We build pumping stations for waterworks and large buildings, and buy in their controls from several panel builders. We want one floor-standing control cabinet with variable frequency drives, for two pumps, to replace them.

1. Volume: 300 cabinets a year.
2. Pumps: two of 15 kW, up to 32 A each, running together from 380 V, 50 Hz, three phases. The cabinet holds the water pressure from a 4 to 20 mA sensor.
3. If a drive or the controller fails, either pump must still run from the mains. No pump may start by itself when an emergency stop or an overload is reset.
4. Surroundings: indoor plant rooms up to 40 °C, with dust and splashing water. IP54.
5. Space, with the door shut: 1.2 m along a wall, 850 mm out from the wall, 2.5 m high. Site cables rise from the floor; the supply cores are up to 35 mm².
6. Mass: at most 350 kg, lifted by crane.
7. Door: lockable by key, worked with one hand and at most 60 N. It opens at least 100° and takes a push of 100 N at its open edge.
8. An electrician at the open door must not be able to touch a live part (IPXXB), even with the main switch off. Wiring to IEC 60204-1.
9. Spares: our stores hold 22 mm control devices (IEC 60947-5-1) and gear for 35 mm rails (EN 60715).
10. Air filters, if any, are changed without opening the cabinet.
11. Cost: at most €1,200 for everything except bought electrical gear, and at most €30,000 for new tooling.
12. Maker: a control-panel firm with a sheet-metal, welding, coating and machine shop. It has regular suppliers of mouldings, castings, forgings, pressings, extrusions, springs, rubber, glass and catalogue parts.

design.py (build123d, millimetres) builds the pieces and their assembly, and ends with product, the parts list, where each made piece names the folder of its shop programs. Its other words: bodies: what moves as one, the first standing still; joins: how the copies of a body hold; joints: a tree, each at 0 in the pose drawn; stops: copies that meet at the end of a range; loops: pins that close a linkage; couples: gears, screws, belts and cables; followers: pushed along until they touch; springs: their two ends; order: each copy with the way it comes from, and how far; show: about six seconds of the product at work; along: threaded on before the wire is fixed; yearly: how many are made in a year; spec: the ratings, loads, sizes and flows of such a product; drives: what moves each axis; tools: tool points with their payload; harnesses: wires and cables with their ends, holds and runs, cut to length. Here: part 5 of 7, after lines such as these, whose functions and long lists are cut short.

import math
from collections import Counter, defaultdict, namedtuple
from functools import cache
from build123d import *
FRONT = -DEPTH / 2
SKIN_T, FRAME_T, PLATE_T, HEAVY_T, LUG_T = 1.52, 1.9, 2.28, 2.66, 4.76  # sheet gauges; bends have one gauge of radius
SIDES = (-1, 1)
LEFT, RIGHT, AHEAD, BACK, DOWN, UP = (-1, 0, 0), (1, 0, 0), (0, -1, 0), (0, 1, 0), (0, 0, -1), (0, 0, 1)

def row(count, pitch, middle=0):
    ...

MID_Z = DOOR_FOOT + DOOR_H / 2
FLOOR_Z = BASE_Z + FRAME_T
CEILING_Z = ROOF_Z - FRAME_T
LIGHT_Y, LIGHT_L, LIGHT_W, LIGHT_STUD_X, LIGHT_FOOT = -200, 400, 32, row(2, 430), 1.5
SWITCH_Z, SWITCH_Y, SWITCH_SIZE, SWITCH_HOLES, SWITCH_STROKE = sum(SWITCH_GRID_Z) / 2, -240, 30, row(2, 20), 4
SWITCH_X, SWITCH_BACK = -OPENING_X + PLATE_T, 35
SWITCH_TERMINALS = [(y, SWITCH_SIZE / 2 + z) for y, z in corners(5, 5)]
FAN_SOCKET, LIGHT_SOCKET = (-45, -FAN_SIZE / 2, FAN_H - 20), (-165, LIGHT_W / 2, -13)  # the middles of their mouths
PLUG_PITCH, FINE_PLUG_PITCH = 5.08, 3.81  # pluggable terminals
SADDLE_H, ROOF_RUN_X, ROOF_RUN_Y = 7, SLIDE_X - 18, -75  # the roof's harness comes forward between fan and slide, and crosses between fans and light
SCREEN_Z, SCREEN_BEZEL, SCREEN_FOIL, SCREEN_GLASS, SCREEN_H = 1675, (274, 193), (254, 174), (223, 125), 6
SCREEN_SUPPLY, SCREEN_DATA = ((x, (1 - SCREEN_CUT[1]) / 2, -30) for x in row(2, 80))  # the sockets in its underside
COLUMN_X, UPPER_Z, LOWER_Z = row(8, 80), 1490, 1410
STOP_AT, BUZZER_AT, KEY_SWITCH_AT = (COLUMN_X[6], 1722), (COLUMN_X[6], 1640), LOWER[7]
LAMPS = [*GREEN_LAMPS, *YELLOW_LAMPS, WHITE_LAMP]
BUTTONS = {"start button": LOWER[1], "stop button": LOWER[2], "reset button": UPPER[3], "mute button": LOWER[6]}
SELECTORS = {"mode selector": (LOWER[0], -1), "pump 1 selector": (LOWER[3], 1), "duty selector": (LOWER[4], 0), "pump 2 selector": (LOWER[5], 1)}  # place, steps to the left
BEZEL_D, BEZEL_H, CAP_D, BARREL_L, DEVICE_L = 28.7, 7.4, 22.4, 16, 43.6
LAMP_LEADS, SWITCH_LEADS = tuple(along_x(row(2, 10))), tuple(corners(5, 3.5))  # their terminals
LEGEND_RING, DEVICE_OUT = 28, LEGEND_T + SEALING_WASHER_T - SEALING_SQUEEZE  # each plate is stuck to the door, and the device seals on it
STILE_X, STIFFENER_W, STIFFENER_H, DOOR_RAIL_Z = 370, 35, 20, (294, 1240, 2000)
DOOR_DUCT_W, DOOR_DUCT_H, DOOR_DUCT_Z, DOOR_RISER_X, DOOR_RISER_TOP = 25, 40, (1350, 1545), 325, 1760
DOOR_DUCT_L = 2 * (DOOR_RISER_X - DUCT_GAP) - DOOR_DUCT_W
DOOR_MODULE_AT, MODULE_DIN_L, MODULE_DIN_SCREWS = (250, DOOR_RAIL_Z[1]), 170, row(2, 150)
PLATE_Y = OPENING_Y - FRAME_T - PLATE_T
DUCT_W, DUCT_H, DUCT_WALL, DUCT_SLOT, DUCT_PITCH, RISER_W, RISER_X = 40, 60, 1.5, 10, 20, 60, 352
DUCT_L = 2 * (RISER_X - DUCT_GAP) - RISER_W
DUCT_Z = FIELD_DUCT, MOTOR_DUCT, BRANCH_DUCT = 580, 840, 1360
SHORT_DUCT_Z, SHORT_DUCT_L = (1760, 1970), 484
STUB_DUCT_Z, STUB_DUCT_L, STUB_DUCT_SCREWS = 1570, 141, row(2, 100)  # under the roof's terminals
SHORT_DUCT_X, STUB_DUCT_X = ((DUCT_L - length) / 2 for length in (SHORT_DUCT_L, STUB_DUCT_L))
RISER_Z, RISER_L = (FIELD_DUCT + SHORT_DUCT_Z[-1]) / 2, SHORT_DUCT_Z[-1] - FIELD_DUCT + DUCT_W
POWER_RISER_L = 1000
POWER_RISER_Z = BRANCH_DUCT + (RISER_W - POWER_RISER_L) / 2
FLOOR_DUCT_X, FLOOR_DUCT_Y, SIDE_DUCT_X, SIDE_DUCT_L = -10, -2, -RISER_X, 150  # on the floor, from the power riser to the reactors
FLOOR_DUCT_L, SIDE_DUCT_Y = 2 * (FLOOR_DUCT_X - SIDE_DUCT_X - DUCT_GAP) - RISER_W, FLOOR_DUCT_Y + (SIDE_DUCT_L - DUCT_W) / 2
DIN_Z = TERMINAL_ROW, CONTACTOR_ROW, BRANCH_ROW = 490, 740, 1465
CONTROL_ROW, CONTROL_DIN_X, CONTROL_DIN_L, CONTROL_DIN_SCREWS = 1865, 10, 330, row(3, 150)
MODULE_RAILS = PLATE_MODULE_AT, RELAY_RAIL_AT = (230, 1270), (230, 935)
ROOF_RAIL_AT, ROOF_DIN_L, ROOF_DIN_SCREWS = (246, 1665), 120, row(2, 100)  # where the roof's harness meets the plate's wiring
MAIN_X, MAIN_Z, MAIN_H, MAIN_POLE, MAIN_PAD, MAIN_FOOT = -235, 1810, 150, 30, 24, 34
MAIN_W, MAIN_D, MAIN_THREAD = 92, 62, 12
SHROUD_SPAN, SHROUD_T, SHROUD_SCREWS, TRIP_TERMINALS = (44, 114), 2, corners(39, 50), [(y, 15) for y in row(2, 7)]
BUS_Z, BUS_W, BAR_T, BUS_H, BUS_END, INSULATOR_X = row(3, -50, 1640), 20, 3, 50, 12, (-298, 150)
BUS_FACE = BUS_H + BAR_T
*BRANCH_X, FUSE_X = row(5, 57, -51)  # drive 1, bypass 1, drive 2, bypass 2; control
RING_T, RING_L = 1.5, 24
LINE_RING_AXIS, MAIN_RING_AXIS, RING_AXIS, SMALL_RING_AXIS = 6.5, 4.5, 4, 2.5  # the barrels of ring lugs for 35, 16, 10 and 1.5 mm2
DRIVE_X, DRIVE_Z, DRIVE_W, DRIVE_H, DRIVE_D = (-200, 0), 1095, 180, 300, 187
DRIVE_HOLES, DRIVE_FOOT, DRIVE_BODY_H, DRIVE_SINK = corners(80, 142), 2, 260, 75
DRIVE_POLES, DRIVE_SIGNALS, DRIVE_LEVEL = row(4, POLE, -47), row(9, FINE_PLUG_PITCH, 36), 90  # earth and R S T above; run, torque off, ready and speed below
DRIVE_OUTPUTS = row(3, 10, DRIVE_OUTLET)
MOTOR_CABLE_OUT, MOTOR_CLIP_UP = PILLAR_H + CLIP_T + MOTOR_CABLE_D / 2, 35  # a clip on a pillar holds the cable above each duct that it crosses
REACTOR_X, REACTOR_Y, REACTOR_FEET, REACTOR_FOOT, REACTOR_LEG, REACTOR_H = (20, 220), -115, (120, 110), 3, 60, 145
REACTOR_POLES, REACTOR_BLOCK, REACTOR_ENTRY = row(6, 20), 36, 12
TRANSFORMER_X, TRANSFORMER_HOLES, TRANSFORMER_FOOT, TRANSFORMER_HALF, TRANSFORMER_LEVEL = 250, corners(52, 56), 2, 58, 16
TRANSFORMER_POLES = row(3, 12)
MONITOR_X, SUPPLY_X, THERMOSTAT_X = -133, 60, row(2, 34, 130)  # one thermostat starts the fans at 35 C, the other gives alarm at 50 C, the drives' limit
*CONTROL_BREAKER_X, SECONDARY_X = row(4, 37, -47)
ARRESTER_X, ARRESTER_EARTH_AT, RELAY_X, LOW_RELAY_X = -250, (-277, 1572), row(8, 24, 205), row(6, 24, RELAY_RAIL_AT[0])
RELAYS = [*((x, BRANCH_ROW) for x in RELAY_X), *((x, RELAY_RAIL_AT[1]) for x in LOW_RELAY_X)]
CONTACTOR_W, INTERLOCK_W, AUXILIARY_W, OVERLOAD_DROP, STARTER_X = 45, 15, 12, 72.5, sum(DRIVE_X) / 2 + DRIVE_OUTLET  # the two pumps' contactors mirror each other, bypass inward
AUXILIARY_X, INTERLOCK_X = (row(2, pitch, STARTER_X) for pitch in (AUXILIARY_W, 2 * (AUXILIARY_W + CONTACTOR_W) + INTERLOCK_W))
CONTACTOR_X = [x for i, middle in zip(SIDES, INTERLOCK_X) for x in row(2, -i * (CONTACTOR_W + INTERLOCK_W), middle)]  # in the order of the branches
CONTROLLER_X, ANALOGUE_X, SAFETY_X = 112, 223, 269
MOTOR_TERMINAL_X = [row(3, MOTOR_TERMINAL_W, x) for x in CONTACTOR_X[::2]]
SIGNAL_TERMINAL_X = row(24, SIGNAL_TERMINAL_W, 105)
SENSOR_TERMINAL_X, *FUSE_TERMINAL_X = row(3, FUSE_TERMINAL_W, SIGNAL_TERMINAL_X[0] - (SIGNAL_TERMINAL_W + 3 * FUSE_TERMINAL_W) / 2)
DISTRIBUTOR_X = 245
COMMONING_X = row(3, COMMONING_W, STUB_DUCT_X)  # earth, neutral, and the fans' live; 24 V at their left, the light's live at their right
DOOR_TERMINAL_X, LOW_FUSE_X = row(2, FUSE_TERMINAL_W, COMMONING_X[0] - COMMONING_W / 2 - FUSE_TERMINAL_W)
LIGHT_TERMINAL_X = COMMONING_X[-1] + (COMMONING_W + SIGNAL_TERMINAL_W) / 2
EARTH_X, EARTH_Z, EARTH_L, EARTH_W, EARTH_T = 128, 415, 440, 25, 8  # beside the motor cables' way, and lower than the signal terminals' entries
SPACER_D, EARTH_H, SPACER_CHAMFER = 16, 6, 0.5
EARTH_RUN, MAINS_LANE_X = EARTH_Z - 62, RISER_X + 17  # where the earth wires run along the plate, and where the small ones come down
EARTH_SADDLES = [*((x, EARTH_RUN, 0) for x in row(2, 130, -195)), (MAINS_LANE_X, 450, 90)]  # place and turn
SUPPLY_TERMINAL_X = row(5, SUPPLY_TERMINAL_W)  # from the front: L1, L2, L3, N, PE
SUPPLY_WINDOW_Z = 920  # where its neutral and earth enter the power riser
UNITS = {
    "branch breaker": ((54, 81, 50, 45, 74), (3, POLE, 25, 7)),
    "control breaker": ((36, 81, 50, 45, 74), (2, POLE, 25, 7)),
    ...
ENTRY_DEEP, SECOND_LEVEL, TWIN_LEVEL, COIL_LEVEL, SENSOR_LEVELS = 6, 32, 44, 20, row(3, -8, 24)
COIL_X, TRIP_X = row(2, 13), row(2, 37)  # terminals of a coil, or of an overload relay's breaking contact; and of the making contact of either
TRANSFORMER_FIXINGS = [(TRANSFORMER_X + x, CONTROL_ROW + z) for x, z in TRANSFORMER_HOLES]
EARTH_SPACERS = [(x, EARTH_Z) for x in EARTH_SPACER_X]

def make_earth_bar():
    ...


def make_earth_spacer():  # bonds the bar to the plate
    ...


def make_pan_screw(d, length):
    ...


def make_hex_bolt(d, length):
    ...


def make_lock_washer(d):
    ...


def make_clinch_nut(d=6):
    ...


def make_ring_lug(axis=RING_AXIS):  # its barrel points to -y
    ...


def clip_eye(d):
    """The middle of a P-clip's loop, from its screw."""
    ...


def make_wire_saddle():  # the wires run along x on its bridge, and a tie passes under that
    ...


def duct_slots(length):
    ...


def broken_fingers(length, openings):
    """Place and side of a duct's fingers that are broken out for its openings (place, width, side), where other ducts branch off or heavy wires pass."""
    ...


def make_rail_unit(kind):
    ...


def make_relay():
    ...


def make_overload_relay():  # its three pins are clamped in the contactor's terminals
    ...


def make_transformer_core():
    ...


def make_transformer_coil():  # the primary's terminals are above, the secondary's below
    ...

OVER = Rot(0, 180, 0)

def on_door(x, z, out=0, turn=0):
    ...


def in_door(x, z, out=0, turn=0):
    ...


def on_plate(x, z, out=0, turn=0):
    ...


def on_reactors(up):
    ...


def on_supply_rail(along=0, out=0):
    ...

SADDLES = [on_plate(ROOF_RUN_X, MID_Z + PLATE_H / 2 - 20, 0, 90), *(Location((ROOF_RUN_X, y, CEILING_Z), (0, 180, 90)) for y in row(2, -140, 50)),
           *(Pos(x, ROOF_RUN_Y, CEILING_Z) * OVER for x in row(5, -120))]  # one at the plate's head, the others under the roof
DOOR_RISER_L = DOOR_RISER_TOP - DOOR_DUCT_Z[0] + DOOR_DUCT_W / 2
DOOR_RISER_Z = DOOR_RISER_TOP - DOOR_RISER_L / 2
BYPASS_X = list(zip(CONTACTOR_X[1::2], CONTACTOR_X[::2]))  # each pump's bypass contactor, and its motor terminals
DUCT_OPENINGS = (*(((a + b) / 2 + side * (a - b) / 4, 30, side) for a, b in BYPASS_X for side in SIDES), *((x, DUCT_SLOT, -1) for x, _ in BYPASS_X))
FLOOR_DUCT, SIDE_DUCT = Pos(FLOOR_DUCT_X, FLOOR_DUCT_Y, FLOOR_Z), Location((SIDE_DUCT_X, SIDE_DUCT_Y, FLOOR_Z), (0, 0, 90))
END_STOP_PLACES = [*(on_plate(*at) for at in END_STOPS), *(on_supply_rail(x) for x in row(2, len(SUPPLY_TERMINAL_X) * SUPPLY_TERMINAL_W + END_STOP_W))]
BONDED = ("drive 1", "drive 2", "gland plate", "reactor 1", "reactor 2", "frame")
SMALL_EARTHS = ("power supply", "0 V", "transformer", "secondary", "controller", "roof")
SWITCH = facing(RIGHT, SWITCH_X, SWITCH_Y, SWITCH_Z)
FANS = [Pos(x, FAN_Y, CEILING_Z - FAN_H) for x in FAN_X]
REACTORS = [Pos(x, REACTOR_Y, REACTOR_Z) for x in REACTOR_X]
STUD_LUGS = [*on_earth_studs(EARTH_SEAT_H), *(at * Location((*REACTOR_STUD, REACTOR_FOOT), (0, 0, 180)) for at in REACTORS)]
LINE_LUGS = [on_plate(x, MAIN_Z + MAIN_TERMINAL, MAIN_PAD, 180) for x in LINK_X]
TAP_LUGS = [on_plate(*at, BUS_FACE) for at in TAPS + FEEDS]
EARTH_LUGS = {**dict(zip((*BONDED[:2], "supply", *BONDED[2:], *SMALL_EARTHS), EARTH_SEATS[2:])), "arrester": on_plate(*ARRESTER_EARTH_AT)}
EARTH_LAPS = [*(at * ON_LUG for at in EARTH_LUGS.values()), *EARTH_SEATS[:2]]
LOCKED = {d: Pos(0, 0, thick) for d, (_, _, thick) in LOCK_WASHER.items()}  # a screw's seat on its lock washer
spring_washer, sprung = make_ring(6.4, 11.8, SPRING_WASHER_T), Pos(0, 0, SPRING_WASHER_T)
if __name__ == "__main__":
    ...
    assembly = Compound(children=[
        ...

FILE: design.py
        *[at * make_lock_washer(6) for at in on_reactors(REACTOR_FOOT)],  # Reactor washer
        *[at * LOCKED[6] * make_hex_bolt(6, 12) for at in on_reactors(REACTOR_FOOT)],  # Reactor bolt
        on_plate(TRANSFORMER_X, CONTROL_ROW) * make_transformer_core(),  # Transformer core-1
        on_plate(TRANSFORMER_X, CONTROL_ROW) * make_transformer_coil(),  # Transformer coil-1
        *[on_plate(*at, TRANSFORMER_FOOT) * make_lock_washer(5) for at in TRANSFORMER_FIXINGS],  # Transformer washer
        *[on_plate(*at, TRANSFORMER_FOOT) * LOCKED[5] * make_pan_screw(5, 8) for at in TRANSFORMER_FIXINGS],  # Transformer screw

        on_plate(FUSE_X, BRANCH_ROW) * make_rail_unit("fuse holder"),  # Fuse holder-1
        on_plate(MONITOR_X, CONTROL_ROW) * make_rail_unit("phase monitor"),  # Phase monitor-1
        *[on_plate(x, CONTROL_ROW) * make_rail_unit("control breaker") for x in CONTROL_BREAKER_X],  # Control breaker
        on_plate(SECONDARY_X, CONTROL_ROW) * make_rail_unit("control breaker"),  # Secondary breaker-1
        on_plate(SUPPLY_X, CONTROL_ROW) * make_rail_unit("power supply"),  # Power supply-1
        *[on_plate(x, CONTROL_ROW) * make_rail_unit("thermostat") for x in THERMOSTAT_X],  # Thermostat
        on_plate(ARRESTER_X, BRANCH_ROW) * make_rail_unit("surge arrester"),  # Surge arrester-1
        *[on_plate(x, BRANCH_ROW) * make_rail_unit("branch breaker") for x in BRANCH_X],  # Branch breaker
        *[on_plate(*at) * make_rail_unit("relay socket") for at in RELAYS],  # Relay socket
        *[on_plate(*at) * make_relay() for at in RELAYS],  # Relay
        *[on_plate(x, CONTACTOR_ROW) * make_rail_unit("contactor") for x in CONTACTOR_X],  # Contactor
        *[on_plate(x, CONTACTOR_ROW) * make_rail_unit("interlock") for x in INTERLOCK_X],  # Interlock
        *[on_plate(x, CONTACTOR_ROW) * make_rail_unit("auxiliary block") for x in AUXILIARY_X],  # Auxiliary block
        *[on_plate(x, CONTACTOR_ROW - OVERLOAD_DROP) * make_overload_relay() for x in CONTACTOR_X[1::2]],  # Overload relay
        on_plate(CONTROLLER_X, CONTACTOR_ROW) * make_rail_unit("controller"),  # Controller-1
        on_plate(ANALOGUE_X, CONTACTOR_ROW) * make_rail_unit("analogue module"),  # Analogue module-1
        on_plate(SAFETY_X, CONTACTOR_ROW) * make_rail_unit("safety relay"),  # Safety relay-1
        *[on_plate(x, TERMINAL_ROW) * make_rail_unit("motor terminal") for xs in MOTOR_TERMINAL_X for x in xs],  # Motor terminal
        *[on_plate(x, TERMINAL_ROW) * make_rail_unit("signal terminal") for x in SIGNAL_TERMINAL_X],  # Signal terminal
        *[on_plate(x, TERMINAL_ROW) * make_rail_unit("fuse terminal") for x in FUSE_TERMINAL_X],  # Fuse terminal
        *[on_plate(*at) * make_rail_unit("sensor terminal") for at in ((SENSOR_TERMINAL_X, TERMINAL_ROW), (DOOR_TERMINAL_X, ROOF_RAIL_AT[1]))],  # Sensor terminal
        on_plate(LOW_FUSE_X, ROOF_RAIL_AT[1]) * make_rail_unit("fuse terminal"),  # Control fuse terminal-1
        on_plate(COMMONING_X[0], ROOF_RAIL_AT[1]) * make_rail_unit("commoning block"),  # Roof earth terminal-1
        *[on_plate(x, ROOF_RAIL_AT[1]) * make_rail_unit("commoning block") for x in COMMONING_X[1:]],  # Roof terminal
        on_plate(LIGHT_TERMINAL_X, ROOF_RAIL_AT[1]) * make_rail_unit("signal terminal"),  # Through terminal-1
        on_plate(DISTRIBUTOR_X, TERMINAL_ROW) * make_rail_unit("distributor"),  # Distributor-1
        *[at * make_rail_unit("end stop") for at in END_STOP_PLACES],  # End stop
        on_plate(*PLATE_MODULE_AT) * make_rail_unit("harness module"),  # Harness module-2

        *[on_plate(*at, -PLATE_T) * OVER * make_clinch_nut() for at in EARTH_SPACERS],  # Earth bar nut
        on_plate(*ARRESTER_EARTH_AT, -PLATE_T) * OVER * make_clinch_nut(),  # Arrester nut-1
        *[on_plate(*at) * make_earth_spacer() for at in EARTH_SPACERS],  # Earth spacer
        on_plate(0, EARTH_Z, EARTH_H) * make_earth_bar(),  # Earth bar-1
        *[on_plate(*at, EARTH_H + EARTH_T) * spring_washer for at in EARTH_SPACERS],  # Earth bar washer
        *[on_plate(*at, EARTH_H + EARTH_T) * sprung * make_hex_bolt(6, 25) for at in EARTH_SPACERS],  # Earth bar bolt
        EARTH_LUGS["supply"] * make_ring_lug(MAIN_RING_AXIS),  # Main earth lug-1
        *[EARTH_LUGS[name] * make_ring_lug() for name in (*BONDED, "arrester")],  # Earth lug
        *[EARTH_LUGS[name] * make_ring_lug(SMALL_RING_AXIS) for name in SMALL_EARTHS],  # Small earth lug
        *[on_plate(x, z, 0, turn) * make_wire_saddle() for x, z, turn in EARTH_SADDLES],  # Earth saddle
        *[at * spring_washer for at in EARTH_LAPS],  # Earth washer
        *[at * sprung * make_pan_screw(6, 12) for at in EARTH_LAPS],  # Earth screw
    ])


# ---------------------------------------------------------------- wiring: the terminals
# Supplies: 380 V 64 A from the site's cable, which ends at the supply terminals; 220 V 2.3 A from the control transformer, of which 1.6 A are used; 24 V 5 A from the power supply, fused at 2.5 A.
# The site's cables to motors, switches and transducer come up through the glands, and end at the lower clamps of X1, X2, X3, F4 and F5 and on the earth bar.
# Each wire ends in a ferrule, a lug or a plug. Two wires of one size may share a clamp, in a twin ferrule; no more do, and no earth wire shares one.
Pin = namedtuple("Pin", "on at out words lead")  # lead: how far its wire must run straight to clear a neighbour
PINS = {}  # by their designations, as "K1:A1"
PUMPS, PHASES, COLOURS = (1, 2), ("L1", "L2", "L3"), ("brown", "black", "grey")
BESIDE_OVERLOAD = {"lead": OVERLOAD_DROP, "after": "Auxiliary block-2"}  # such wires go in before the overload relays are clipped on


def spot(place, at):
    return (place * Pos(*at)).position


def heading(place, way):
    return spot(place, way) - place.position


def clamps(tag, names, copy, place, spots, out, lead=0, **words):
    for name, at in zip(names.split(), spots):
        PINS[f"{tag}:{name}"] = Pin(copy, spot(place, at), heading(place, out), {"by": "ferrule", **words}, lead)


def rail_clamps(tag, copy, kind, place, above="", below="", across=None, levels=None, lead=0, **words):
    """The clamps of a unit on a rail, from left to right."""
    (_, height, *_), (count, pitch, depth, _) = UNITS[kind]
    for side, names in zip(SIDES, (below, above)):
        spots = [(x, side * height / 2, level) for level in levels or [depth] for x in across or row(count, pitch)]
        clamps(tag, names, copy, place, spots, (0, side, 0), lead * (side < 0), **words)


def plug(tag, copy, kind, poles, place, mouth, side=-1, **words):
    for pole in range(1, poles + 1):
        PINS[f"{tag}:{pole}"] = Pin(copy, spot(place, mouth), heading(place, (0, side, 0)), {"by": f"{kind} {poles}", "row": RIGHT, **words}, 0)


def lug(name, copy, drawn, place, axis=RING_AXIS, **words):
    PINS[name] = Pin(copy, spot(place, (0, -RING_L, axis)), heading(place, (0, -1, 0)), {"by": "ring M6", "drawn": drawn, **words}, 0)


def numbered(prefix, last, first=1):
    return " ".join(f"{prefix}{k}" for k in range(first, last + 1))


# supply terminals X0, main breaker Q0, bars W, surge arrester F1, branch breakers Q1 to Q4, control fuses F2
for k, (name, x) in enumerate(zip((*PHASES, "N", "PE"), SUPPLY_TERMINAL_X), 1):
    rail_clamps("X0", "Earth terminal-1" if name == "PE" else f"Supply terminal-{k}", "supply terminal", on_supply_rail(x) * Pos(0, -ENTRY_DEEP / 2, 0), name)
for k, at in enumerate(LINE_LUGS, 1):
    lug(f"Q0:{2 * k - 1}", "Main breaker-1", f"Line lug-{k}", at, LINE_RING_AXIS)
clamps("Q0", "C1 C2", "Main breaker-1", on_plate(MAIN_X, MAIN_Z), [(MAIN_W / 2, *at) for at in TRIP_TERMINALS], RIGHT)
for k, at in enumerate(TAP_LUGS):
    lug(f"W:{k + 1}", f"Busbar {PHASES[k % 3]}-1", f"Tap lug-{k + 1}", at)
rail_clamps("F1", "Surge arrester-1", "surge arrester", on_plate(ARRESTER_X, BRANCH_ROW), "PE 1 3 5", "N")
rail_clamps("F2", "Fuse holder-1", "fuse holder", on_plate(FUSE_X, BRANCH_ROW), "1 3 5", "2 4 6")
# for each pump: two contactors KM, reactor R, drive U, interlock KI, auxiliary block KA, overload relay FR, motor terminals X1 or X2
for k, (breaker, contactor) in enumerate(zip(BRANCH_X, CONTACTOR_X), 1):
    rail_clamps(f"Q{k}", f"Branch breaker-{k}", "branch breaker", on_plate(breaker, BRANCH_ROW), "1 3 5", "2 4 6")
    rail_clamps(f"KM{k}", f"Contactor-{k}", "contactor", on_plate(contactor, CONTACTOR_ROW), "1 3 5", "2 4 6")
    rail_clamps(f"KM{k}", f"Contactor-{k}", "contactor", on_plate(contactor, CONTACTOR_ROW), "A1 A2 13 14", across=COIL_X + TRIP_X, levels=[COIL_LEVEL])
for k, n in enumerate(PUMPS):
    clamps(f"R{n}", "U1 V1 W1 U2 V2 W2", f"Reactor terminals-{n}", REACTORS[k], [(x, REACTOR_BLOCK / 2, REACTOR_H + REACTOR_ENTRY) for x in REACTOR_POLES], BACK)
    for names, xs, side, level in (("PE R S T", DRIVE_POLES, 1, DRIVE_LEVEL), ("U V W", DRIVE_OUTPUTS, -1, MOTOR_CABLE_OUT), ("COM DI1 S1 S2 RA RC AI GND SH", DRIVE_SIGNALS, -1, DRIVE_LEVEL)):
        clamps(f"U{n}", names, f"Drive housing-{n}", on_plate(DRIVE_X[k], DRIVE_Z), [(x, side * DRIVE_BODY_H / 2, level) for x in xs], (0, side, 0))
    rail_clamps(f"KI{n}", f"Interlock-{n}", "interlock", on_plate(INTERLOCK_X[k], CONTACTOR_ROW), "112 122", "111 121", **BESIDE_OVERLOAD)
    rail_clamps(f"KA{n}", f"Auxiliary block-{n}", "auxiliary block", on_plate(AUXILIARY_X[k], CONTACTOR_ROW), below="21 22 13 14", levels=[COIL_LEVEL, SECOND_LEVEL], **BESIDE_OVERLOAD)
    under = on_plate(BYPASS_X[k][0], CONTACTOR_ROW - 2 * OVERLOAD_DROP + UNITS["contactor"][0][1])
    rail_clamps(f"FR{n}", f"Overload relay-{n}", "contactor", under, below="2 4 6")
    rail_clamps(f"FR{n}", f"Overload relay-{n}", "contactor", under, below="95 96 97 98", across=COIL_X + TRIP_X, levels=[COIL_LEVEL])
    for j, (name, x) in enumerate(zip("UVW", MOTOR_TERMINAL_X[k]), 3 * k + 1):
        rail_clamps(f"X{n}", f"Motor terminal-{j}", "motor terminal", on_plate(x, TERMINAL_ROW), f"{name}a")
        rail_clamps(f"X{n}", f"Motor terminal-{j}", "motor terminal", on_plate(x, TERMINAL_ROW), f"{name}b", levels=[TWIN_LEVEL])
# phase monitor KV, transformer T1, control breakers Q5 to Q7, secondary breaker Q8, power supply G1, thermostats BT, relays K
rail_clamps("KV", "Phase monitor-1", "phase monitor", on_plate(MONITOR_X, CONTROL_ROW), "L1 L2 L3", "11 14")
for side, names in zip(SIDES, ("3 4 4a", "1 2 PE")):
    clamps("T1", names, "Transformer coil-1", on_plate(TRANSFORMER_X, CONTROL_ROW), [(x, side * TRANSFORMER_HALF, TRANSFORMER_LEVEL) for x in TRANSFORMER_POLES], (0, side, 0))
for k, x in enumerate((*CONTROL_BREAKER_X, SECONDARY_X), 1):
    rail_clamps(f"Q{k + 4}", "Secondary breaker-1" if x == SECONDARY_X else f"Control breaker-{k}", "control breaker", on_plate(x, CONTROL_ROW), "1 3", "2 4")
rail_clamps("G1", "Power supply-1", "power supply", on_plate(SUPPLY_X, CONTROL_ROW), "L N PE", "P M1 M2")
for k, x in enumerate(THERMOSTAT_X, 1):
    rail_clamps(f"BT{k}", f"Thermostat-{k}", "thermostat", on_plate(x, CONTROL_ROW), below="1 2")
for k, at in enumerate(RELAYS, 1):
    rail_clamps(f"K{k}", f"Relay socket-{k}", "relay socket", on_plate(*at), below="A1 A2 11 14")
# controller A1, analogue module A2, safety relay KS, field terminals X3 with fuses F4 and F5, distributor X4, the loom's modules X5 and X6
rail_clamps("A1", "Controller-1", "controller", on_plate(CONTROLLER_X, CONTACTOR_ROW), f"{numbered('I', 30)} 1M P M PE",
            " ".join(f"{k}L {numbered('O', 6 * k, 6 * k - 5)}" for k in range(1, 5)) + " nc nc nc A B SH")
rail_clamps("A2", "Analogue module-1", "analogue module", on_plate(ANALOGUE_X, CONTACTOR_ROW), "AO1 G1 SH1 AO2 G2 SH2", "LOOP AI SH nc P M")
rail_clamps("KS", "Safety relay-1", "safety relay", on_plate(SAFETY_X, CONTACTOR_ROW), "13 14 23 24 33 34 43 44", "A1 A2 S11 S12 S21 S22 S33 S34")
for k, x in enumerate(SIGNAL_TERMINAL_X, 1):
    rail_clamps("X3", f"Signal terminal-{k}", "signal terminal", on_plate(x, TERMINAL_ROW), str(k))
rail_clamps("X3", "Sensor terminal-1", "sensor terminal", on_plate(SENSOR_TERMINAL_X, TERMINAL_ROW), "LOOP AI SH", levels=SENSOR_LEVELS)
for k, x in enumerate(FUSE_TERMINAL_X, 1):
    rail_clamps(f"F{k + 3}", f"Fuse terminal-{k}", "fuse terminal", on_plate(x, TERMINAL_ROW), "1")
MODULE_LEVELS, MODULE_FOOT = (UNITS["harness module"][1][2], SECOND_LEVEL), -UNITS["harness module"][0][1] / 2
rail_clamps("X4", "Distributor-1", "distributor", on_plate(DISTRIBUTOR_X, TERMINAL_ROW), f"{numbered('P', 24)} {numbered('M', 24)}", levels=MODULE_LEVELS)
for k, copy, at, words in ((5, "Harness module-2", on_plate(*PLATE_MODULE_AT), {}), (6, "Harness module-1", in_door(*DOOR_MODULE_AT, STIFFENER_H), {"after": "Harness clip-1"})):
    rail_clamps(f"X{k}", copy, "harness module", at, numbered("", 50), levels=MODULE_LEVELS)
    plug(f"XP{k}", copy, "D-sub", 50, at, (0, MODULE_FOOT, MODULE_LEVELS[0]), **words)
# 24 V fuse F3, the roof's terminals X7, fans M, light E1, door switch SQ
rail_clamps("F3", "Control fuse terminal-1", "fuse terminal", on_plate(LOW_FUSE_X, ROOF_RAIL_AT[1]), "1", "2")
rail_clamps("X7", "Sensor terminal-2", "sensor terminal", on_plate(DOOR_TERMINAL_X, ROOF_RAIL_AT[1]), "3 4", "3a 4a SH", levels=SENSOR_LEVELS)
for name, copy, x in zip(("PE", "N", "1"), ("Roof earth terminal-1", "Roof terminal-1", "Roof terminal-2"), COMMONING_X):
    rail_clamps("X7", copy, "commoning block", on_plate(x, ROOF_RAIL_AT[1]), name, " ".join(name + letter for letter in "abcd"))
rail_clamps("X7", "Through terminal-1", "signal terminal", on_plate(LIGHT_TERMINAL_X, ROOF_RAIL_AT[1]), "2", "2a")
for k, at in enumerate(FANS, 1):
    plug(f"M{k}", f"Fan frame-{k}", f"pluggable {PLUG_PITCH}", 3, at, FAN_SOCKET, keyed="each branch reaches its own fan only")
plug("E1", "Light-1", f"pluggable {PLUG_PITCH}", 2, Pos(0, LIGHT_Y, CEILING_Z), LIGHT_SOCKET, 1)
clamps("SQ", "13 21 14 22", "Door switch-1", SWITCH, [(SWITCH_BACK, *at) for at in SWITCH_TERMINALS], RIGHT)

# on the door: screen A3, lamps H from the left, buzzer HA, emergency stop SB0; start, stop, reset and mute SB1 to SB4; mode, pump 1, duty, pump 2 and key SA1 to SA5
plug("A3", "Screen case-1", f"pluggable {PLUG_PITCH}", 2, on_door(0, SCREEN_Z), SCREEN_SUPPLY)
plug("A3 COM", "Screen case-1", f"pluggable {FINE_PLUG_PITCH}", 3, on_door(0, SCREEN_Z), SCREEN_DATA)
DEVICE_PINS = {
    **{f"H{k}": (f"Lamp body-{LAMPS.index(at) + 1}", at, "X1 X2") for k, at in enumerate(sorted(LAMPS), 1)}, "HA": ("Buzzer body-1", BUZZER_AT, "X1 X2"),
    **{f"SB{k}": (f"Button contacts-{k}", at, "13 14 21 22" if name == "stop button" else "13 14 23 24") for k, (name, at) in enumerate(BUTTONS.items(), 1)},
    **{f"SA{k}": (f"Selector contacts-{k}", at, "13 14 23 24") for k, (at, _) in enumerate(SELECTORS.values(), 1)},
    "SA5": ("Key switch contacts-1", KEY_SWITCH_AT, "13 14 23 24"), "SB0": ("Stop body-1", STOP_AT, "11 12 21 22"),
}
for tag, (copy, at, names) in DEVICE_PINS.items():
    clamps(tag, names, copy, on_door(*at, DEVICE_OUT), [(*lead, -DEVICE_L) for lead in (LAMP_LEADS if "X1" in names else SWITCH_LEADS)], DOWN)
# earth: lugs on the bar PE, and on the studs XE
ARRESTER_LUG = f"Earth lug-{len(BONDED) + 1}"
STUD_NAMES = ("door", "left panel", "right panel", "rear panel", "side rail", "left", "right", "rear", "frame", "gland plate", "reactor 1", "reactor 2")
lug("PE:supply", "Earth bar-1", "Main earth lug-1", EARTH_LUGS["supply"], MAIN_RING_AXIS)
lug("XE:plate", "Mounting plate-1", ARRESTER_LUG, EARTH_LUGS["arrester"])
for piece, names, axis in (("Earth lug", BONDED, RING_AXIS), ("Small earth lug", SMALL_EARTHS, SMALL_RING_AXIS)):
    for k, name in enumerate(names, 1):
        lug(f"PE:{name}", "Earth bar-1", f"{piece}-{k}", EARTH_LUGS[name], axis)
for k, (name, at) in enumerate(zip(STUD_NAMES, STUD_LUGS), 1):
    lug(f"XE:{name}", f"Reactor core-{name[-1]}" if "reactor" in name else f"Earth stud-{k}", f"Stud lug-{k}", at, **({"after": "Stud lug-1"} if name == "door" else {}))


# ---------------------------------------------------------------- wiring: the connections
Wire = namedtuple("Wire", "net start end size amps")
Pair = namedtuple("Pair", "nets start end")  # a screened twisted pair; a third pin takes its screen
# Fine-stranded, in PVC for 90 C; all that share a duct are insulated for its highest voltage. Colours to IEC 60204-1.
LIVE, NEUTRAL, PLUS, MINUS, FOREIGN = "1 mm2 red", "1 mm2 light blue", "0.5 mm2 dark blue", "0.5 mm2 blue-white", "1 mm2 orange"
SMALL_EARTH, BOND, MAIN_EARTH, STRAP = (f"{size} green-yellow" for size in ("1.5 mm2", "10 mm2", "16 mm2", "10 mm2 flex"))
SUPPLY_AMPS, PUMP_AMPS, COIL_AMPS, SIGNAL_AMPS = 64, 32, 0.05, 0.02


def looped(size, amps, nets):
    """The wires that loop each net from pin to pin."""
    return [Wire(net, a, b, size, amps) for net, loops in nets.items() for loop in loops.split(", ") for a, b in zip(loop.split(), loop.split()[1:])]


def pins(tag, names):
    return [f"{tag}:{name}" for name in names.split()]


def three_phase(net, size, amps, starts, ends):
    return [Wire(f"{net} {phase}".strip(), a, b, f"{size} mm2 {colour}", amps) for phase, colour, a, b in zip(PHASES, COLOURS, starts, ends)]


def earths(size, *pairs):
    return [Wire("PE", a, b, size, 0) for a, b in pairs]


# Incoming: supply terminals, a sheathed cable of its own, main breaker, links, bars. The surge arrester hangs on the links' laps and the neutral, and is earthed to the plate beside it.
SUPPLY_WIRES = three_phase("supply", 35, SUPPLY_AMPS, pins("X0", "L1 L2 L3"), pins("Q0", "1 3 5"))
TAP_WIRES = [wire for k, (tag, amps) in enumerate((*((f"Q{n}", PUMP_AMPS) for n in range(1, 5)), ("F2", 1), ("F1", 0)))
             for wire in three_phase("", 10, amps, pins("W", numbered("", 3 * k + 3, 3 * k + 1)), pins(tag, "1 3 5"))]
# Each pump: branch breaker, reactor, drive, contactor, motor terminals; or branch breaker, contactor, overload relay, the motor terminals' other clamps.
# The feeders in the power riser are 16 mm2: four circuits at 50 C are good for 47 A (IEC 60364-5-52, B1), behind breakers of 40 A.
POWER_WIRES = {(name, n): three_phase(f"{net} {n}", size, PUMP_AMPS, start, end) for n in PUMPS for name, net, size, start, end in (
    ("Reactor feeder", "reactor", 16, pins(f"Q{2 * n - 1}", "2 4 6"), pins(f"R{n}", "U1 V1 W1")),
    ("Drive feeder", "drive", 16, pins(f"U{n}", "R S T"), pins(f"R{n}", "U2 V2 W2")),
    ("Drive output", "output", 10, pins(f"U{n}", "U V W"), pins(f"KM{2 * n - 1}", "1 3 5")),
    ("Motor cable", "motor", 10, pins(f"KM{2 * n - 1}", "2 4 6"), pins(f"X{n}", "Ub Vb Wb")),
    ("Bypass feeder", "bypass", 16, pins(f"Q{2 * n}", "2 4 6"), pins(f"KM{2 * n}", "1 3 5")),
    ("Bypass output", "motor", 10, pins(f"FR{n}", "2 4 6"), pins(f"X{n}", "Ua Va Wa")))}
# The signal gland plate is bonded by its screws, which bite through the paint. The hood stands outside the earthed roof, and carries nothing live.
EARTH_WIRES = [*earths(MAIN_EARTH, ("X0:PE", "PE:supply")), *earths(BOND, *((f"U{n}:PE", f"PE:drive {n}") for n in PUMPS), *((f"XE:{name}", f"PE:{name}") for name in BONDED[2:]))]

MAINS_WIRES = [
    # the fuses feed the phase monitor and the transformer; the secondary breaker guards its winding, and feeds the three control breakers
    *looped("1.5 mm2 brown", 1, {"fused L1": "T1:1 F2:2 KV:L1"}), *looped("1.5 mm2 black", 1, {"fused L2": "T1:2 F2:4 KV:L2"}), *looped("1.5 mm2 grey", SIGNAL_AMPS, {"fused L3": "F2:6 KV:L3"}),
    *looped(LIVE, 1.6, {"secondary L": "T1:3 Q8:1", "control L": "Q8:2 Q7:1 Q6:1 Q5:1"}), *looped(NEUTRAL, 1.6, {"secondary N": "T1:4 Q8:3", "control N": "Q8:4 Q7:3 Q6:3 Q5:3"}),
    *looped(LIVE, 0.65, {"PSU L": "Q7:2 G1:L"}), *looped(NEUTRAL, 0.65, {"PSU N": "Q7:4 G1:N"}),
    *looped(LIVE, 0.8, {"roof L": "Q6:2 BT1:1 X7:2", "fan L": "BT1:2 X7:1"}), *looped(NEUTRAL, 0.8, {"roof N": "Q6:4 X7:N"}),
    # coils: safety relay, relays 1 to 4 or Hand relay 10 or 11, in bypass the overload relay, and the interlock, so that mains never reaches a drive's output
    *looped(LIVE, 2 * COIL_AMPS, {"coil L": "Q5:2 K9:11 KS:13", "safe coil L": "KS:14 K10:11 K11:11 K4:11 K3:11 K2:11 K1:11"}),
    *looped(NEUTRAL, 2 * COIL_AMPS, {"coil N": "Q0:C2 Q5:4 KM3:A2 KM4:A2 KM2:A2 KM1:A2"}),
    *looped(LIVE, COIL_AMPS, {
        "KM1 call": "K1:14 KI1:111", "KM1 coil": "KI1:112 KM1:A1", "KM2 call": "K2:14 K10:14 FR1:95", "KM2 free": "FR1:96 KI1:121", "KM2 coil": "KI1:122 KM2:A1",
        "KM3 call": "K3:14 KI2:121", "KM3 coil": "KI2:122 KM3:A1", "KM4 call": "K4:14 K11:14 FR2:95", "KM4 free": "FR2:96 KI2:111", "KM4 coil": "KI2:112 KM4:A1",
        "shunt trip": "K9:14 Q0:C1"}),  # if a bypass contactor stays closed, the controller trips the main breaker
    *earths(SMALL_EARTH, ("G1:PE", "PE:power supply"), ("T1:PE", "PE:transformer"), ("A1:PE", "PE:controller"), ("X7:PE", "PE:roof")),
    Wire("0V>PE", "G1:M2", "PE:0 V", SMALL_EARTH, 0), Wire("secondary N>PE", "T1:4a", "PE:secondary", SMALL_EARTH, 0),
]
SIGNAL_WIRES = [
    *looped("1 mm2 dark blue", 1.6, {"+24V unfused": "G1:P F3:1", "+24V": "F3:2 X4:P24"}), *looped("1 mm2 blue-white", 1.6, {"0V": "G1:M1 X4:M24"}),
    *looped(PLUS, 0.45, {"+24V": "X4:P1 A1:P, X4:P2 A1:2L, X4:P3 A1:3L, X4:P4 A1:4L, X4:P11 A2:P, X4:P14 KS:A1, X4:P15 KS:43, X4:P19 X5:1, X4:P20 X5:2"}),
    *looped(MINUS, 0.45, {"0V": "X4:M7 A1:M, X4:M8 A1:1M, X4:M11 A2:M, X4:M15 KS:A2, X4:M19 X5:26, X4:M20 X5:27, "
                                "X4:M16 K8:A2 K7:A2 K6:A2 K5:A2 K4:A2 K3:A2 K2:A2 K1:A2, X4:M17 K14:A2 K13:A2 K12:A2 K11:A2 K10:A2 K9:A2"}),
    *looped(PLUS, COIL_AMPS, {
        "+24V": "X4:P5 F4:1, X4:P6 F5:1, X4:P7 FR1:97, X4:P8 FR2:97, X4:P9 KA1:13, X4:P10 KA2:13, X4:P12 U1:RA, X4:P13 U2:RA, X4:P21 BT2:1, X4:P22 X7:3",
        # inputs, each on its own; the float, pressure and door switches also work relays 13, 14 and 12
        "water there": "X3:1 A1:I1 K13:A1", "pressure safe": "X3:2 A1:I2 K14:A1", "door shut": "X7:4 K12:A1 A1:I21", "overheated": "BT2:2 A1:I4",
        "drive 1 ready": "U1:RC A1:I5", "drive 2 ready": "U2:RC A1:I6", "overload 1": "FR1:98 A1:I7", "overload 2": "FR2:98 A1:I8",
        "bypass 1 closed": "KA1:14 A1:I9", "bypass 2 closed": "KA2:14 A1:I10",
        "stop": "X5:3 A1:I13", "reset": "X5:28 A1:I14", "mute": "X5:4 A1:I15", "service": "X5:29 A1:I16",
        "pump 1 on": "X5:5 A1:I17", "pump 2 on": "X5:30 A1:I18", "duty 1": "X5:6 A1:I19", "duty 2": "X5:31 A1:I20",
        # outputs: relays 1 to 9, lamps, buzzer
        **{f"relay {k}": f"A1:O{k} K{k}:A1" for k in range(1, 10)}, **{f"lamp {k}": f"A1:O{k + 9} X5:{k + 6}" for k in range(1, 8)}, "buzzer": "A1:O17 X5:14",
        # drives: run from relays 5 and 6, torque off from the safety relay
        "run 1 feed": "U1:COM K5:11", "run 1": "K5:14 U1:DI1", "torque 1 feed": "U1:S1 KS:23", "torque 1": "KS:24 U1:S2",
        "run 2 feed": "U2:COM K6:11", "run 2": "K6:14 U2:DI1", "torque 2 feed": "U2:S1 KS:33", "torque 2": "KS:34 U2:S2",
        # both channels of the emergency stop; the reset loop passes the button and the bypass contactors' mirror contacts
        "S11": "KS:S11 X5:15", "S12": "KS:S12 X5:40", "S21": "KS:S21 X5:16", "S22": "KS:S22 X5:41",
        "S33": "KS:S33 X5:17", "reset pressed": "X5:42 KA1:21", "bypass 1 open": "KA1:22 KA2:21", "S34": "KA2:22 KS:S34",
        # in Hand the bypass contactor's own contact holds its Hand relay, so whatever drops the contactor ends the hold, and only the start button starts it again
        "hand 1": "X5:36 KM2:13", "hand 1 run": "X5:37 K10:A1 KM2:14", "hand 2": "X5:38 KM4:13", "hand 2 run": "X5:39 K11:A1 KM4:14"}),
    # The mode selector has its 24 V through the safety relay and the phase monitor. In Auto it feeds the outputs for relays 1 to 6, and the pumps are started at the screen.
    # In Hand it feeds the stop button, relays 12 to 14 and the pump selectors in series; the key switch bridges relay 12, for service with the door open.
    # An emergency stop drops the Hand relays, and by its own input clears the controller's commands, so the reset starts nothing.
    *looped(PLUS, 0.25, {"safe": "KV:11 KS:44 A1:I3", "mode feed": "KV:14 X5:32 A1:I11", "auto": "X5:18 A1:I12 A1:1L",
                         "not stopped": "X5:33 K12:11", "door passed": "X5:34 K12:14 K13:11", "water passed": "K13:14 K14:11", "hand free": "K14:14 X5:35"}),
    # volt-free for the site: relay 7 reports running; relay 8 drops on a fault or a lost supply
    *looped(FOREIGN, 1, {"running common": "K7:11 X3:13", "running": "K7:14 X3:14", "healthy common": "K8:11 X3:15", "healthy": "K8:14 X3:16"}),
]
DOOR_WIRES = [
    *looped(PLUS, 0.3, {"+24V": "X6:1 A3:1", "mode feed": "SA1:13 X6:32 SA1:23", "auto": "X6:18 SA1:14"}),
    *looped(MINUS, 0.3, {"0V": "X6:26 A3:2, X6:27 HA:X2 H7:X2 H6:X2 H5:X2 H4:X2 H3:X2 H2:X2 H1:X2"}),
    *looped(PLUS, 2 * COIL_AMPS, {
        "+24V": "SB3:13 X6:2 SA5:13 SB4:13 SA3:23 SA4:13 SA3:13 SA2:13 SB2:13",
        "hand": "SA1:24 SB2:21", "not stopped": "X6:33 SA5:23 SB2:22", "door passed": "X6:34 SA5:24", "hand free": "X6:35 SA4:23 SA2:23",
        "hand 1": "X6:36 SA2:24 SB1:13", "hand 1 run": "X6:37 SB1:14", "hand 2": "X6:38 SA4:24 SB1:23", "hand 2 run": "X6:39 SB1:24"}),
    *looped(PLUS, SIGNAL_AMPS, {
        "stop": "X6:3 SB2:14", "reset": "X6:28 SB3:14", "mute": "X6:4 SB4:14", "service": "X6:29 SA5:14",
        "pump 1 on": "X6:5 SA2:14", "pump 2 on": "X6:30 SA4:14", "duty 1": "X6:6 SA3:14", "duty 2": "X6:31 SA3:24",
        **{f"lamp {k}": f"X6:{k + 6} H{k}:X1" for k in range(1, 8)}, "buzzer": "X6:14 HA:X1",
        "S11": "X6:15 SB0:11", "S12": "X6:40 SB0:12", "S21": "X6:16 SB0:21", "S22": "X6:41 SB0:22", "S33": "X6:17 SB3:23", "reset pressed": "X6:42 SB3:24"}),
]
# the loom joins the two modules pin for pin, with a wire for each terminal that the door uses
LOOM_WIRES = list({pin: Wire(net, pin.replace("X6", "XP5"), pin.replace("X6", "XP6"), size.replace("mm2", "mm2 flex"), amps)
                   for net, *ends, size, amps in DOOR_WIRES for pin in ends if pin.startswith("X6:")}.values())
ROOF_WIRES = [
    *(Wire(net, f"X7:{name}{letter}", f"M{k}:{pole}", size, amps) for k, letter in enumerate("abc", 1)
      for pole, (net, name, size, amps) in enumerate((("fan L", "1", LIVE, 0.25), ("roof N", "N", NEUTRAL, 0.25), ("PE", "PE", "1 mm2 green-yellow", 0)), 1)),
    *looped(LIVE, 0.04, {"roof L": "X7:2a SQ:21", "light L": "SQ:22 E1:1"}), *looped(NEUTRAL, 0.04, {"roof N": "X7:Nd E1:2"}),
]
DATA = ("RS485 A", "RS485 B", "screen")
SPEED_PAIRS = [Pair((f"speed {n}", f"speed {n} return", "screen"), pins("A2", f"AO{n} G{n} SH{n}"), pins(f"U{n}", "AI GND SH")) for n in PUMPS]
PRESSURE_PAIR = Pair(("pressure feed", "pressure", "screen"), pins("A2", "LOOP AI SH"), pins("X3", "LOOP AI SH"))
PLATE_DATA, LOOM_DATA, DOOR_DATA = (Pair(DATA, pins(tag, "20 21 22"), end) for tag, end in (("X5", pins("A1", "A B SH")), ("XP5", pins("XP6", "20 21 22")), ("X6", pins("A3 COM", "1 2 3"))))
DOOR_CONTACT = Pair(("+24V", "door shut"), pins("X7", "3a 4a"), pins("SQ", "13 14"))  # its screen is earthed at X7, and cut back at the switch


# ---------------------------------------------------------------- wiring: the ways
# A pin's way leads by points of its own to a fork, and on from there along the trunk of its harness.
Way = namedtuple("Way", "own trunk")
Duct = namedtuple("Duct", "place length width height openings")
Lane = namedtuple("Lane", "up depth riser")  # a trunk's place: above a duct's middle, off its floor, and in the riser
DUCTS = {
    **{f"Duct-{k}": Duct(on_plate(0, z), DUCT_L, DUCT_W, DUCT_H, DUCT_OPENINGS) for k, z in enumerate(DUCT_Z[:2], 1)},
    **{f"Short duct-{k}": Duct(on_plate(SHORT_DUCT_X, z), SHORT_DUCT_L, DUCT_W, DUCT_H, ()) for k, z in enumerate(SHORT_DUCT_Z, 1)},
    **{f"Door duct-{k}": Duct(in_door(0, z), DOOR_DUCT_L, DOOR_DUCT_W, DOOR_DUCT_H, ()) for k, z in enumerate(DOOR_DUCT_Z, 1)},
    "Branch duct-1": Duct(on_plate(0, BRANCH_DUCT), DUCT_L, RISER_W, DUCT_H, ()),
    "Stub duct-1": Duct(on_plate(STUB_DUCT_X, STUB_DUCT_Z), STUB_DUCT_L, DUCT_W, DUCT_H, ()),
}
RISERS = {
    "Power riser-1": Duct(on_plate(-RISER_X, POWER_RISER_Z, 0, 90), POWER_RISER_L, RISER_W, DUCT_H, ()),
    "Control riser-1": Duct(on_plate(RISER_X, RISER_Z, 0, 90), RISER_L, RISER_W, DUCT_H, ()),
    "Door riser-1": Duct(in_door(DOOR_RISER_X, DOOR_RISER_Z, 0, 90), DOOR_RISER_L, DOOR_DUCT_W, DOOR_DUCT_H, ()),
    "Side duct-1": Duct(SIDE_DUCT, SIDE_DUCT_L, RISER_W, DUCT_H, ()), "Floor duct-1": Duct(FLOOR_DUCT, FLOOR_DUCT_L, DUCT_W, DUCT_H, ()),
}
# Power keeps to the left riser and the left ends of the ducts, a layer for each drive and one for the bypasses; control keeps to the right ones, 220 V, 24 V and pairs each in a lane.
FEEDER_LANES = {(name, n): Lane(up, depth, x - RISER_X) for name, up, x in (("Reactor feeder", 10, -11), ("Drive feeder", -6, 4.5)) for n, depth in zip(PUMPS, (18, 34))}
BYPASS_LANES = [(Lane(above, 50, x - RISER_X), Lane(below, 50, x - RISER_X)) for above, below, x in ((0, -6, -11), (-16, 10, 4.5))]
NEUTRAL_LANE, EARTH_LANE = Lane(15, 50, -RISER_X - 24), Lane(-18, 34, 20 - RISER_X)
MAINS_LANE, SIGNAL_LANE, ROOF_LANE, DOOR_LANE = Lane(-8, 16, MAINS_LANE_X), Lane(6, 28, RISER_X - 10), Lane(-10, 43, ROOF_RUN_X), Lane(0, 18, DOOR_RISER_X)
FLOOR_LAYERS, FLOOR_LANES, FLOOR_EARTH_UP, REACTOR_RISE_Y = (35, 51), {"Reactor feeder": -4, "Drive feeder": 10}, 18, REACTOR_Y + 61
CONTROL_BEND, POWER_BEND, BUNDLE_BEND, POWER_SWEEP, PAIR_SWEEP = 6, 18, 28, 32, 50  # radii of the wires' middle lines; and how far from its corner a branch meets its trunk
HEAVY_BENDS, POWER_RISER_FOOT = {"10": POWER_BEND, "16": 21}, POWER_RISER_Z - POWER_RISER_L / 2
EARTH_LEVEL, SMALL_EARTH_LEVEL, ROOF_LEVEL = (SADDLE_H + d / 2 for d in (17, 9, 12))  # the bundles' middles on their saddles
TIED, WRAPPED = {"dressed": True, "cover": "ties"}, {"cover": "spiral"}
SHEATH_ENDS, SUPPLY_SPANS = (35, 45), (340, 200, 200, 200, 226)  # of a motor cable above and below its clip; of the supply cable from clip to clip
# Free lengths from clip to clip, each loop with the point that it hangs toward: the loom from the plate to the door, and the earth straps from the frame.
LOOM_SPANS, DOOR_STRAP_SPANS = [[150], [375], [100], [290], [730, (260, -260, 580)], [150]], [[375], [420, (290, -275, 360)]]
PANEL_STRAP_SPANS = {"left": [400, (-440, -60, 280)], "right": [400, (440, -60, 280)], "rear": [380, (20, 255, 270)]}
STANDS_OUT = {"ferrule": 5, "pluggable": 10, "ring": 0}  # how far from its pin a wire's free length starts


def plate_point(x, z, out):
    return Vector(x, PLATE_Y - out, z)


def door_point(x, z, out):
    return Vector(x, FRONT + SKIN_T + out, z)


def listed(point):
    return tuple(round(v, 2) + 0 for v in point)


def by_duct(name, lane, sweep=0, root=MID_Z):
    """From a clamp through the nearest slot into its lane, which it joins square or in a sweep, and along that to the riser."""
    pin = PINS[name]
    start = pin.at + pin.out * pin.lead
    seen = [(duct, Plane(duct.place).to_local_coords(start)) for duct in DUCTS.values()]
    duct, (x, y, depth) = min(((duct, at) for duct, at in seen if at.Z < DRIVE_D), key=lambda item: abs(item[1].Y))
    side, gap = math.copysign(1, y), abs(y) - duct.width / 2
    slot = min(duct_slots(duct.length) + [u for u, i in broken_fingers(duct.length, duct.openings) if i == side], key=lambda u: abs(u - x - 2 * DUCT_PITCH * pin.out.X - 0.1))
    knee, wall = y - side * max(0.35 * gap, 12), side * duct.width / 2
    if abs(pin.out.X) > 0.5:
        first = slot, y, depth
    elif gap > 60:
        first = slot, wall + side * gap / 4, lane.depth
    elif sweep:  # a heavy wire with little room passes its slot at a slant
        first, slot = (x, knee, depth), x + (slot - x) * (knee - lane.up) / (knee - wall)
    else:
        first = slot, wall + side * gap / 7, depth + (lane.depth - depth) * gap / 2 / abs(knee - lane.up)
    mouth, corner = spot(duct.place, first), spot(duct.place, (slot, lane.up, lane.depth))
    fork = corner + (math.copysign(sweep, lane.riser - corner.X), 0, 0)
    return Way([mouth, corner], [fork, Vector(lane.riser, fork.Y, fork.Z), Vector(lane.riser, fork.Y, root)])


def pair_ways(pair, *lanes, root=MID_Z):
    return {pin: by_duct(end[1], lane, PAIR_SWEEP, root) for end, lane in zip(pair[1:], 2 * lanes) for pin in end}


def direct(wire, *points):
    """The ways of a wire that runs on its own."""
    return {wire.start: Way([], points), wire.end: Way([], points[-1:])}


def tap_ways(wire):
    """From a lug on a bar down before the other bars, and back under the guard's wall."""
    start, end = PINS[wire.start].at, PINS[wire.end].at
    out, knee = (BUS_FACE + 3 * RING_AXIS if start.Z > BUS_Z[-1] else BUS_FACE + RING_AXIS), BUS_Z[-1] - 40
    over = [plate_point(start.X, start.Z - RING_L, out)] if start.Z > BUS_Z[-1] else []
    return direct(wire, *over, plate_point(start.X, knee, out), Vector(end.X, end.Y, knee - 23))


def along_floor(riser, y, up, back):
    """Along the two ducts on the floor, to under the power riser."""
    return [Vector(riser, y, FLOOR_Z + up), Vector(riser, back, FLOOR_Z + up)]


def feeder_ways(name, n):
    """Down the power riser, along the floor, out by the slot behind the reactor's terminal, and up into it."""
    lane, y, up = FEEDER_LANES[name, n], FLOOR_DUCT_Y + FLOOR_LANES[name], FLOOR_LAYERS[n - 1]
    for wire in POWER_WIRES[name, n]:
        x, _, z = PINS[wire.end].at
        yield wire.start, by_duct(wire.start, lane, POWER_SWEEP)
        yield wire.end, Way([Vector(x, REACTOR_RISE_Y, z), Vector(x, REACTOR_RISE_Y, FLOOR_Z + up), Vector(x, y, FLOOR_Z + up)],
                            [Vector(x - POWER_SWEEP, y, FLOOR_Z + up), *along_floor(lane.riser, y, up, PLATE_Y - lane.depth), plate_point(lane.riser, MID_Z, lane.depth)])


def from_supply(name, z):
    """From a supply terminal over the plate's flange into the power riser."""
    start, lane = PINS[name].at, plate_point(NEUTRAL_LANE.riser, z, NEUTRAL_LANE.depth)
    return [Vector(start.X, start.Y, z), Vector(start.X, lane.Y, z), lane]


def under_bar(name, sweep, *trunk):
    corner = Vector(PINS[name].at.X, trunk[0].Y, EARTH_RUN)
    return Way([corner], [corner + (sweep, 0, 0), *trunk])


def earth_ways():
    """They gather from the power riser and the floor at the first saddle, and run under the earth bar."""
    x, saddle = EARTH_LANE.riser, plate_point(*EARTH_SADDLES[0][:2], EARTH_LEVEL)
    down = [plate_point(x, FIELD_DUCT, EARTH_LANE.depth), plate_point(x, TERMINAL_ROW, EARTH_LEVEL), plate_point(x, EARTH_RUN + 6, EARTH_LEVEL), saddle]
    across = [plate_point(NEUTRAL_LANE.riser, CONTACTOR_ROW, NEUTRAL_LANE.depth), plate_point(x, CONTACTOR_ROW - 60, NEUTRAL_LANE.depth), down[0] + (0, 0, 40)]
    yield "X0:PE", Way(from_supply("X0:PE", SUPPLY_WINDOW_Z - 8) + across, down)
    for n in PUMPS:
        own, trunk = by_duct(f"U{n}:PE", EARTH_LANE, POWER_SWEEP)
        yield f"U{n}:PE", Way(own, trunk + down)
        stud = PINS[f"XE:reactor {n}"].at
        corner = Vector(stud.X, FLOOR_DUCT_Y, FLOOR_Z + FLOOR_EARTH_UP)
        yield f"XE:reactor {n}", Way([stud + (0, 8, 0), corner], [corner - (POWER_SWEEP, 0, 0), *along_floor(x, FLOOR_DUCT_Y, FLOOR_EARTH_UP, saddle.Y), plate_point(x, EARTH_RUN - 6, EARTH_LEVEL), saddle])
    for name in ("supply", *BONDED[:-1]):
        yield f"PE:{name}", under_bar(f"PE:{name}", -POWER_SWEEP, saddle)
    stud, (own, trunk) = PINS["XE:gland plate"].at, under_bar("XE:gland plate", POWER_BEND, saddle)
    yield "XE:gland plate", Way([Vector(stud.X, saddle.Y, stud.Z), *own], trunk)
    stud, bar = PINS["XE:frame"].at, PINS["PE:frame"].at
    yield from direct(EARTH_WIRES[-1], Vector(bar.X, stud.Y, stud.Z), Vector(bar.X, bar.Y, stud.Z + 60)).items()


def mains_way(name):
    if name.startswith("PE:"):
        return under_bar(name, 2 * CONTROL_BEND, *(plate_point(MAINS_LANE_X, z, SMALL_EARTH_LEVEL) for z in (EARTH_RUN, TERMINAL_ROW)),
                         *(plate_point(MAINS_LANE_X, z, MAINS_LANE.depth) for z in (FIELD_DUCT - DUCT_W, MID_Z)))
    return by_duct(name, MAINS_LANE)


def door_way(name):
    """From the back of a device in a bow down to the door, and into the nearest duct; stop button and buzzer go to the riser."""
    tag = name.split(":")[0]
    if tag not in DEVICE_PINS:
        return by_duct(name, DOOR_LANE, root=LOWER_Z)
    x, z = DEVICE_PINS[tag][1]
    fork = door_point(DOOR_RISER_X, z, DOOR_LANE.depth) if z > UPPER_Z else door_point(x, DOOR_DUCT_Z[z == UPPER_Z], DOOR_LANE.depth)
    foot, top = door_point(x, z, DOOR_LANE.depth), door_point(x, z, DEVICE_L + 20)
    aside = (fork - foot).normalized() * 26
    if z > UPPER_Z:
        fork = door_point(DOOR_RISER_X, min((DOOR_RISER_Z + u for u in duct_slots(DOOR_RISER_L)), key=lambda slot: abs(slot - z)), DOOR_LANE.depth)
    return Way([top, top + aside, foot + aside], [fork, *(door_point(DOOR_RISER_X, height, DOOR_LANE.depth) for height in (fork.Z, LOWER_Z))])


def roof_way(name):
    """From X7 up the control riser and along the saddles; each branch leaves at the tie before its plug."""
    at, (first, *ties) = PINS[name].at, (spot(saddle, (0, 0, ROOF_LEVEL)) for saddle in SADDLES)
    if name.startswith("X7:"):
        own, trunk = by_duct(name, ROOF_LANE, PAIR_SWEEP * (name in DOOR_CONTACT.start), SHORT_DUCT_Z[-1] + DUCT_SLOT)
        if name in DOOR_CONTACT.start:  # the pair leaves between its two clamps
            own[0] += (PINS[DOOR_CONTACT.start[0]].at - at) / 2
        return Way(own, [*trunk, first - (0, 0, 15), first])
    fork = [tie for tie in ties if tie.X > at.X][-1]
    own = [Vector(at.X, fork.Y, fork.Z)]
    if name.startswith("SQ:"):  # under the left slide
        own = [Vector(SWITCH_X + SWITCH_SIZE / 2, ROOF_RUN_Y - 40, SWITCH_Z), fork - (45, 0, 0)]
    return Way(own, [fork, Vector(first.X, fork.Y, fork.Z), Vector(first.X, first.Y, fork.Z), first])


# ---------------------------------------------------------------- wiring: the harnesses
def hold(at, along, **words):
    return {**words, "at": listed(at), "along": listed(along)}


def clipped(copy, clip, d, **words):
    return hold(spot(clip, clip_eye(d)), heading(clip, BACK), by=copy, **words)


def tied(copy, saddle, level):
    return hold(spot(saddle, (0, 0, level)), heading(saddle, RIGHT), tie=copy)
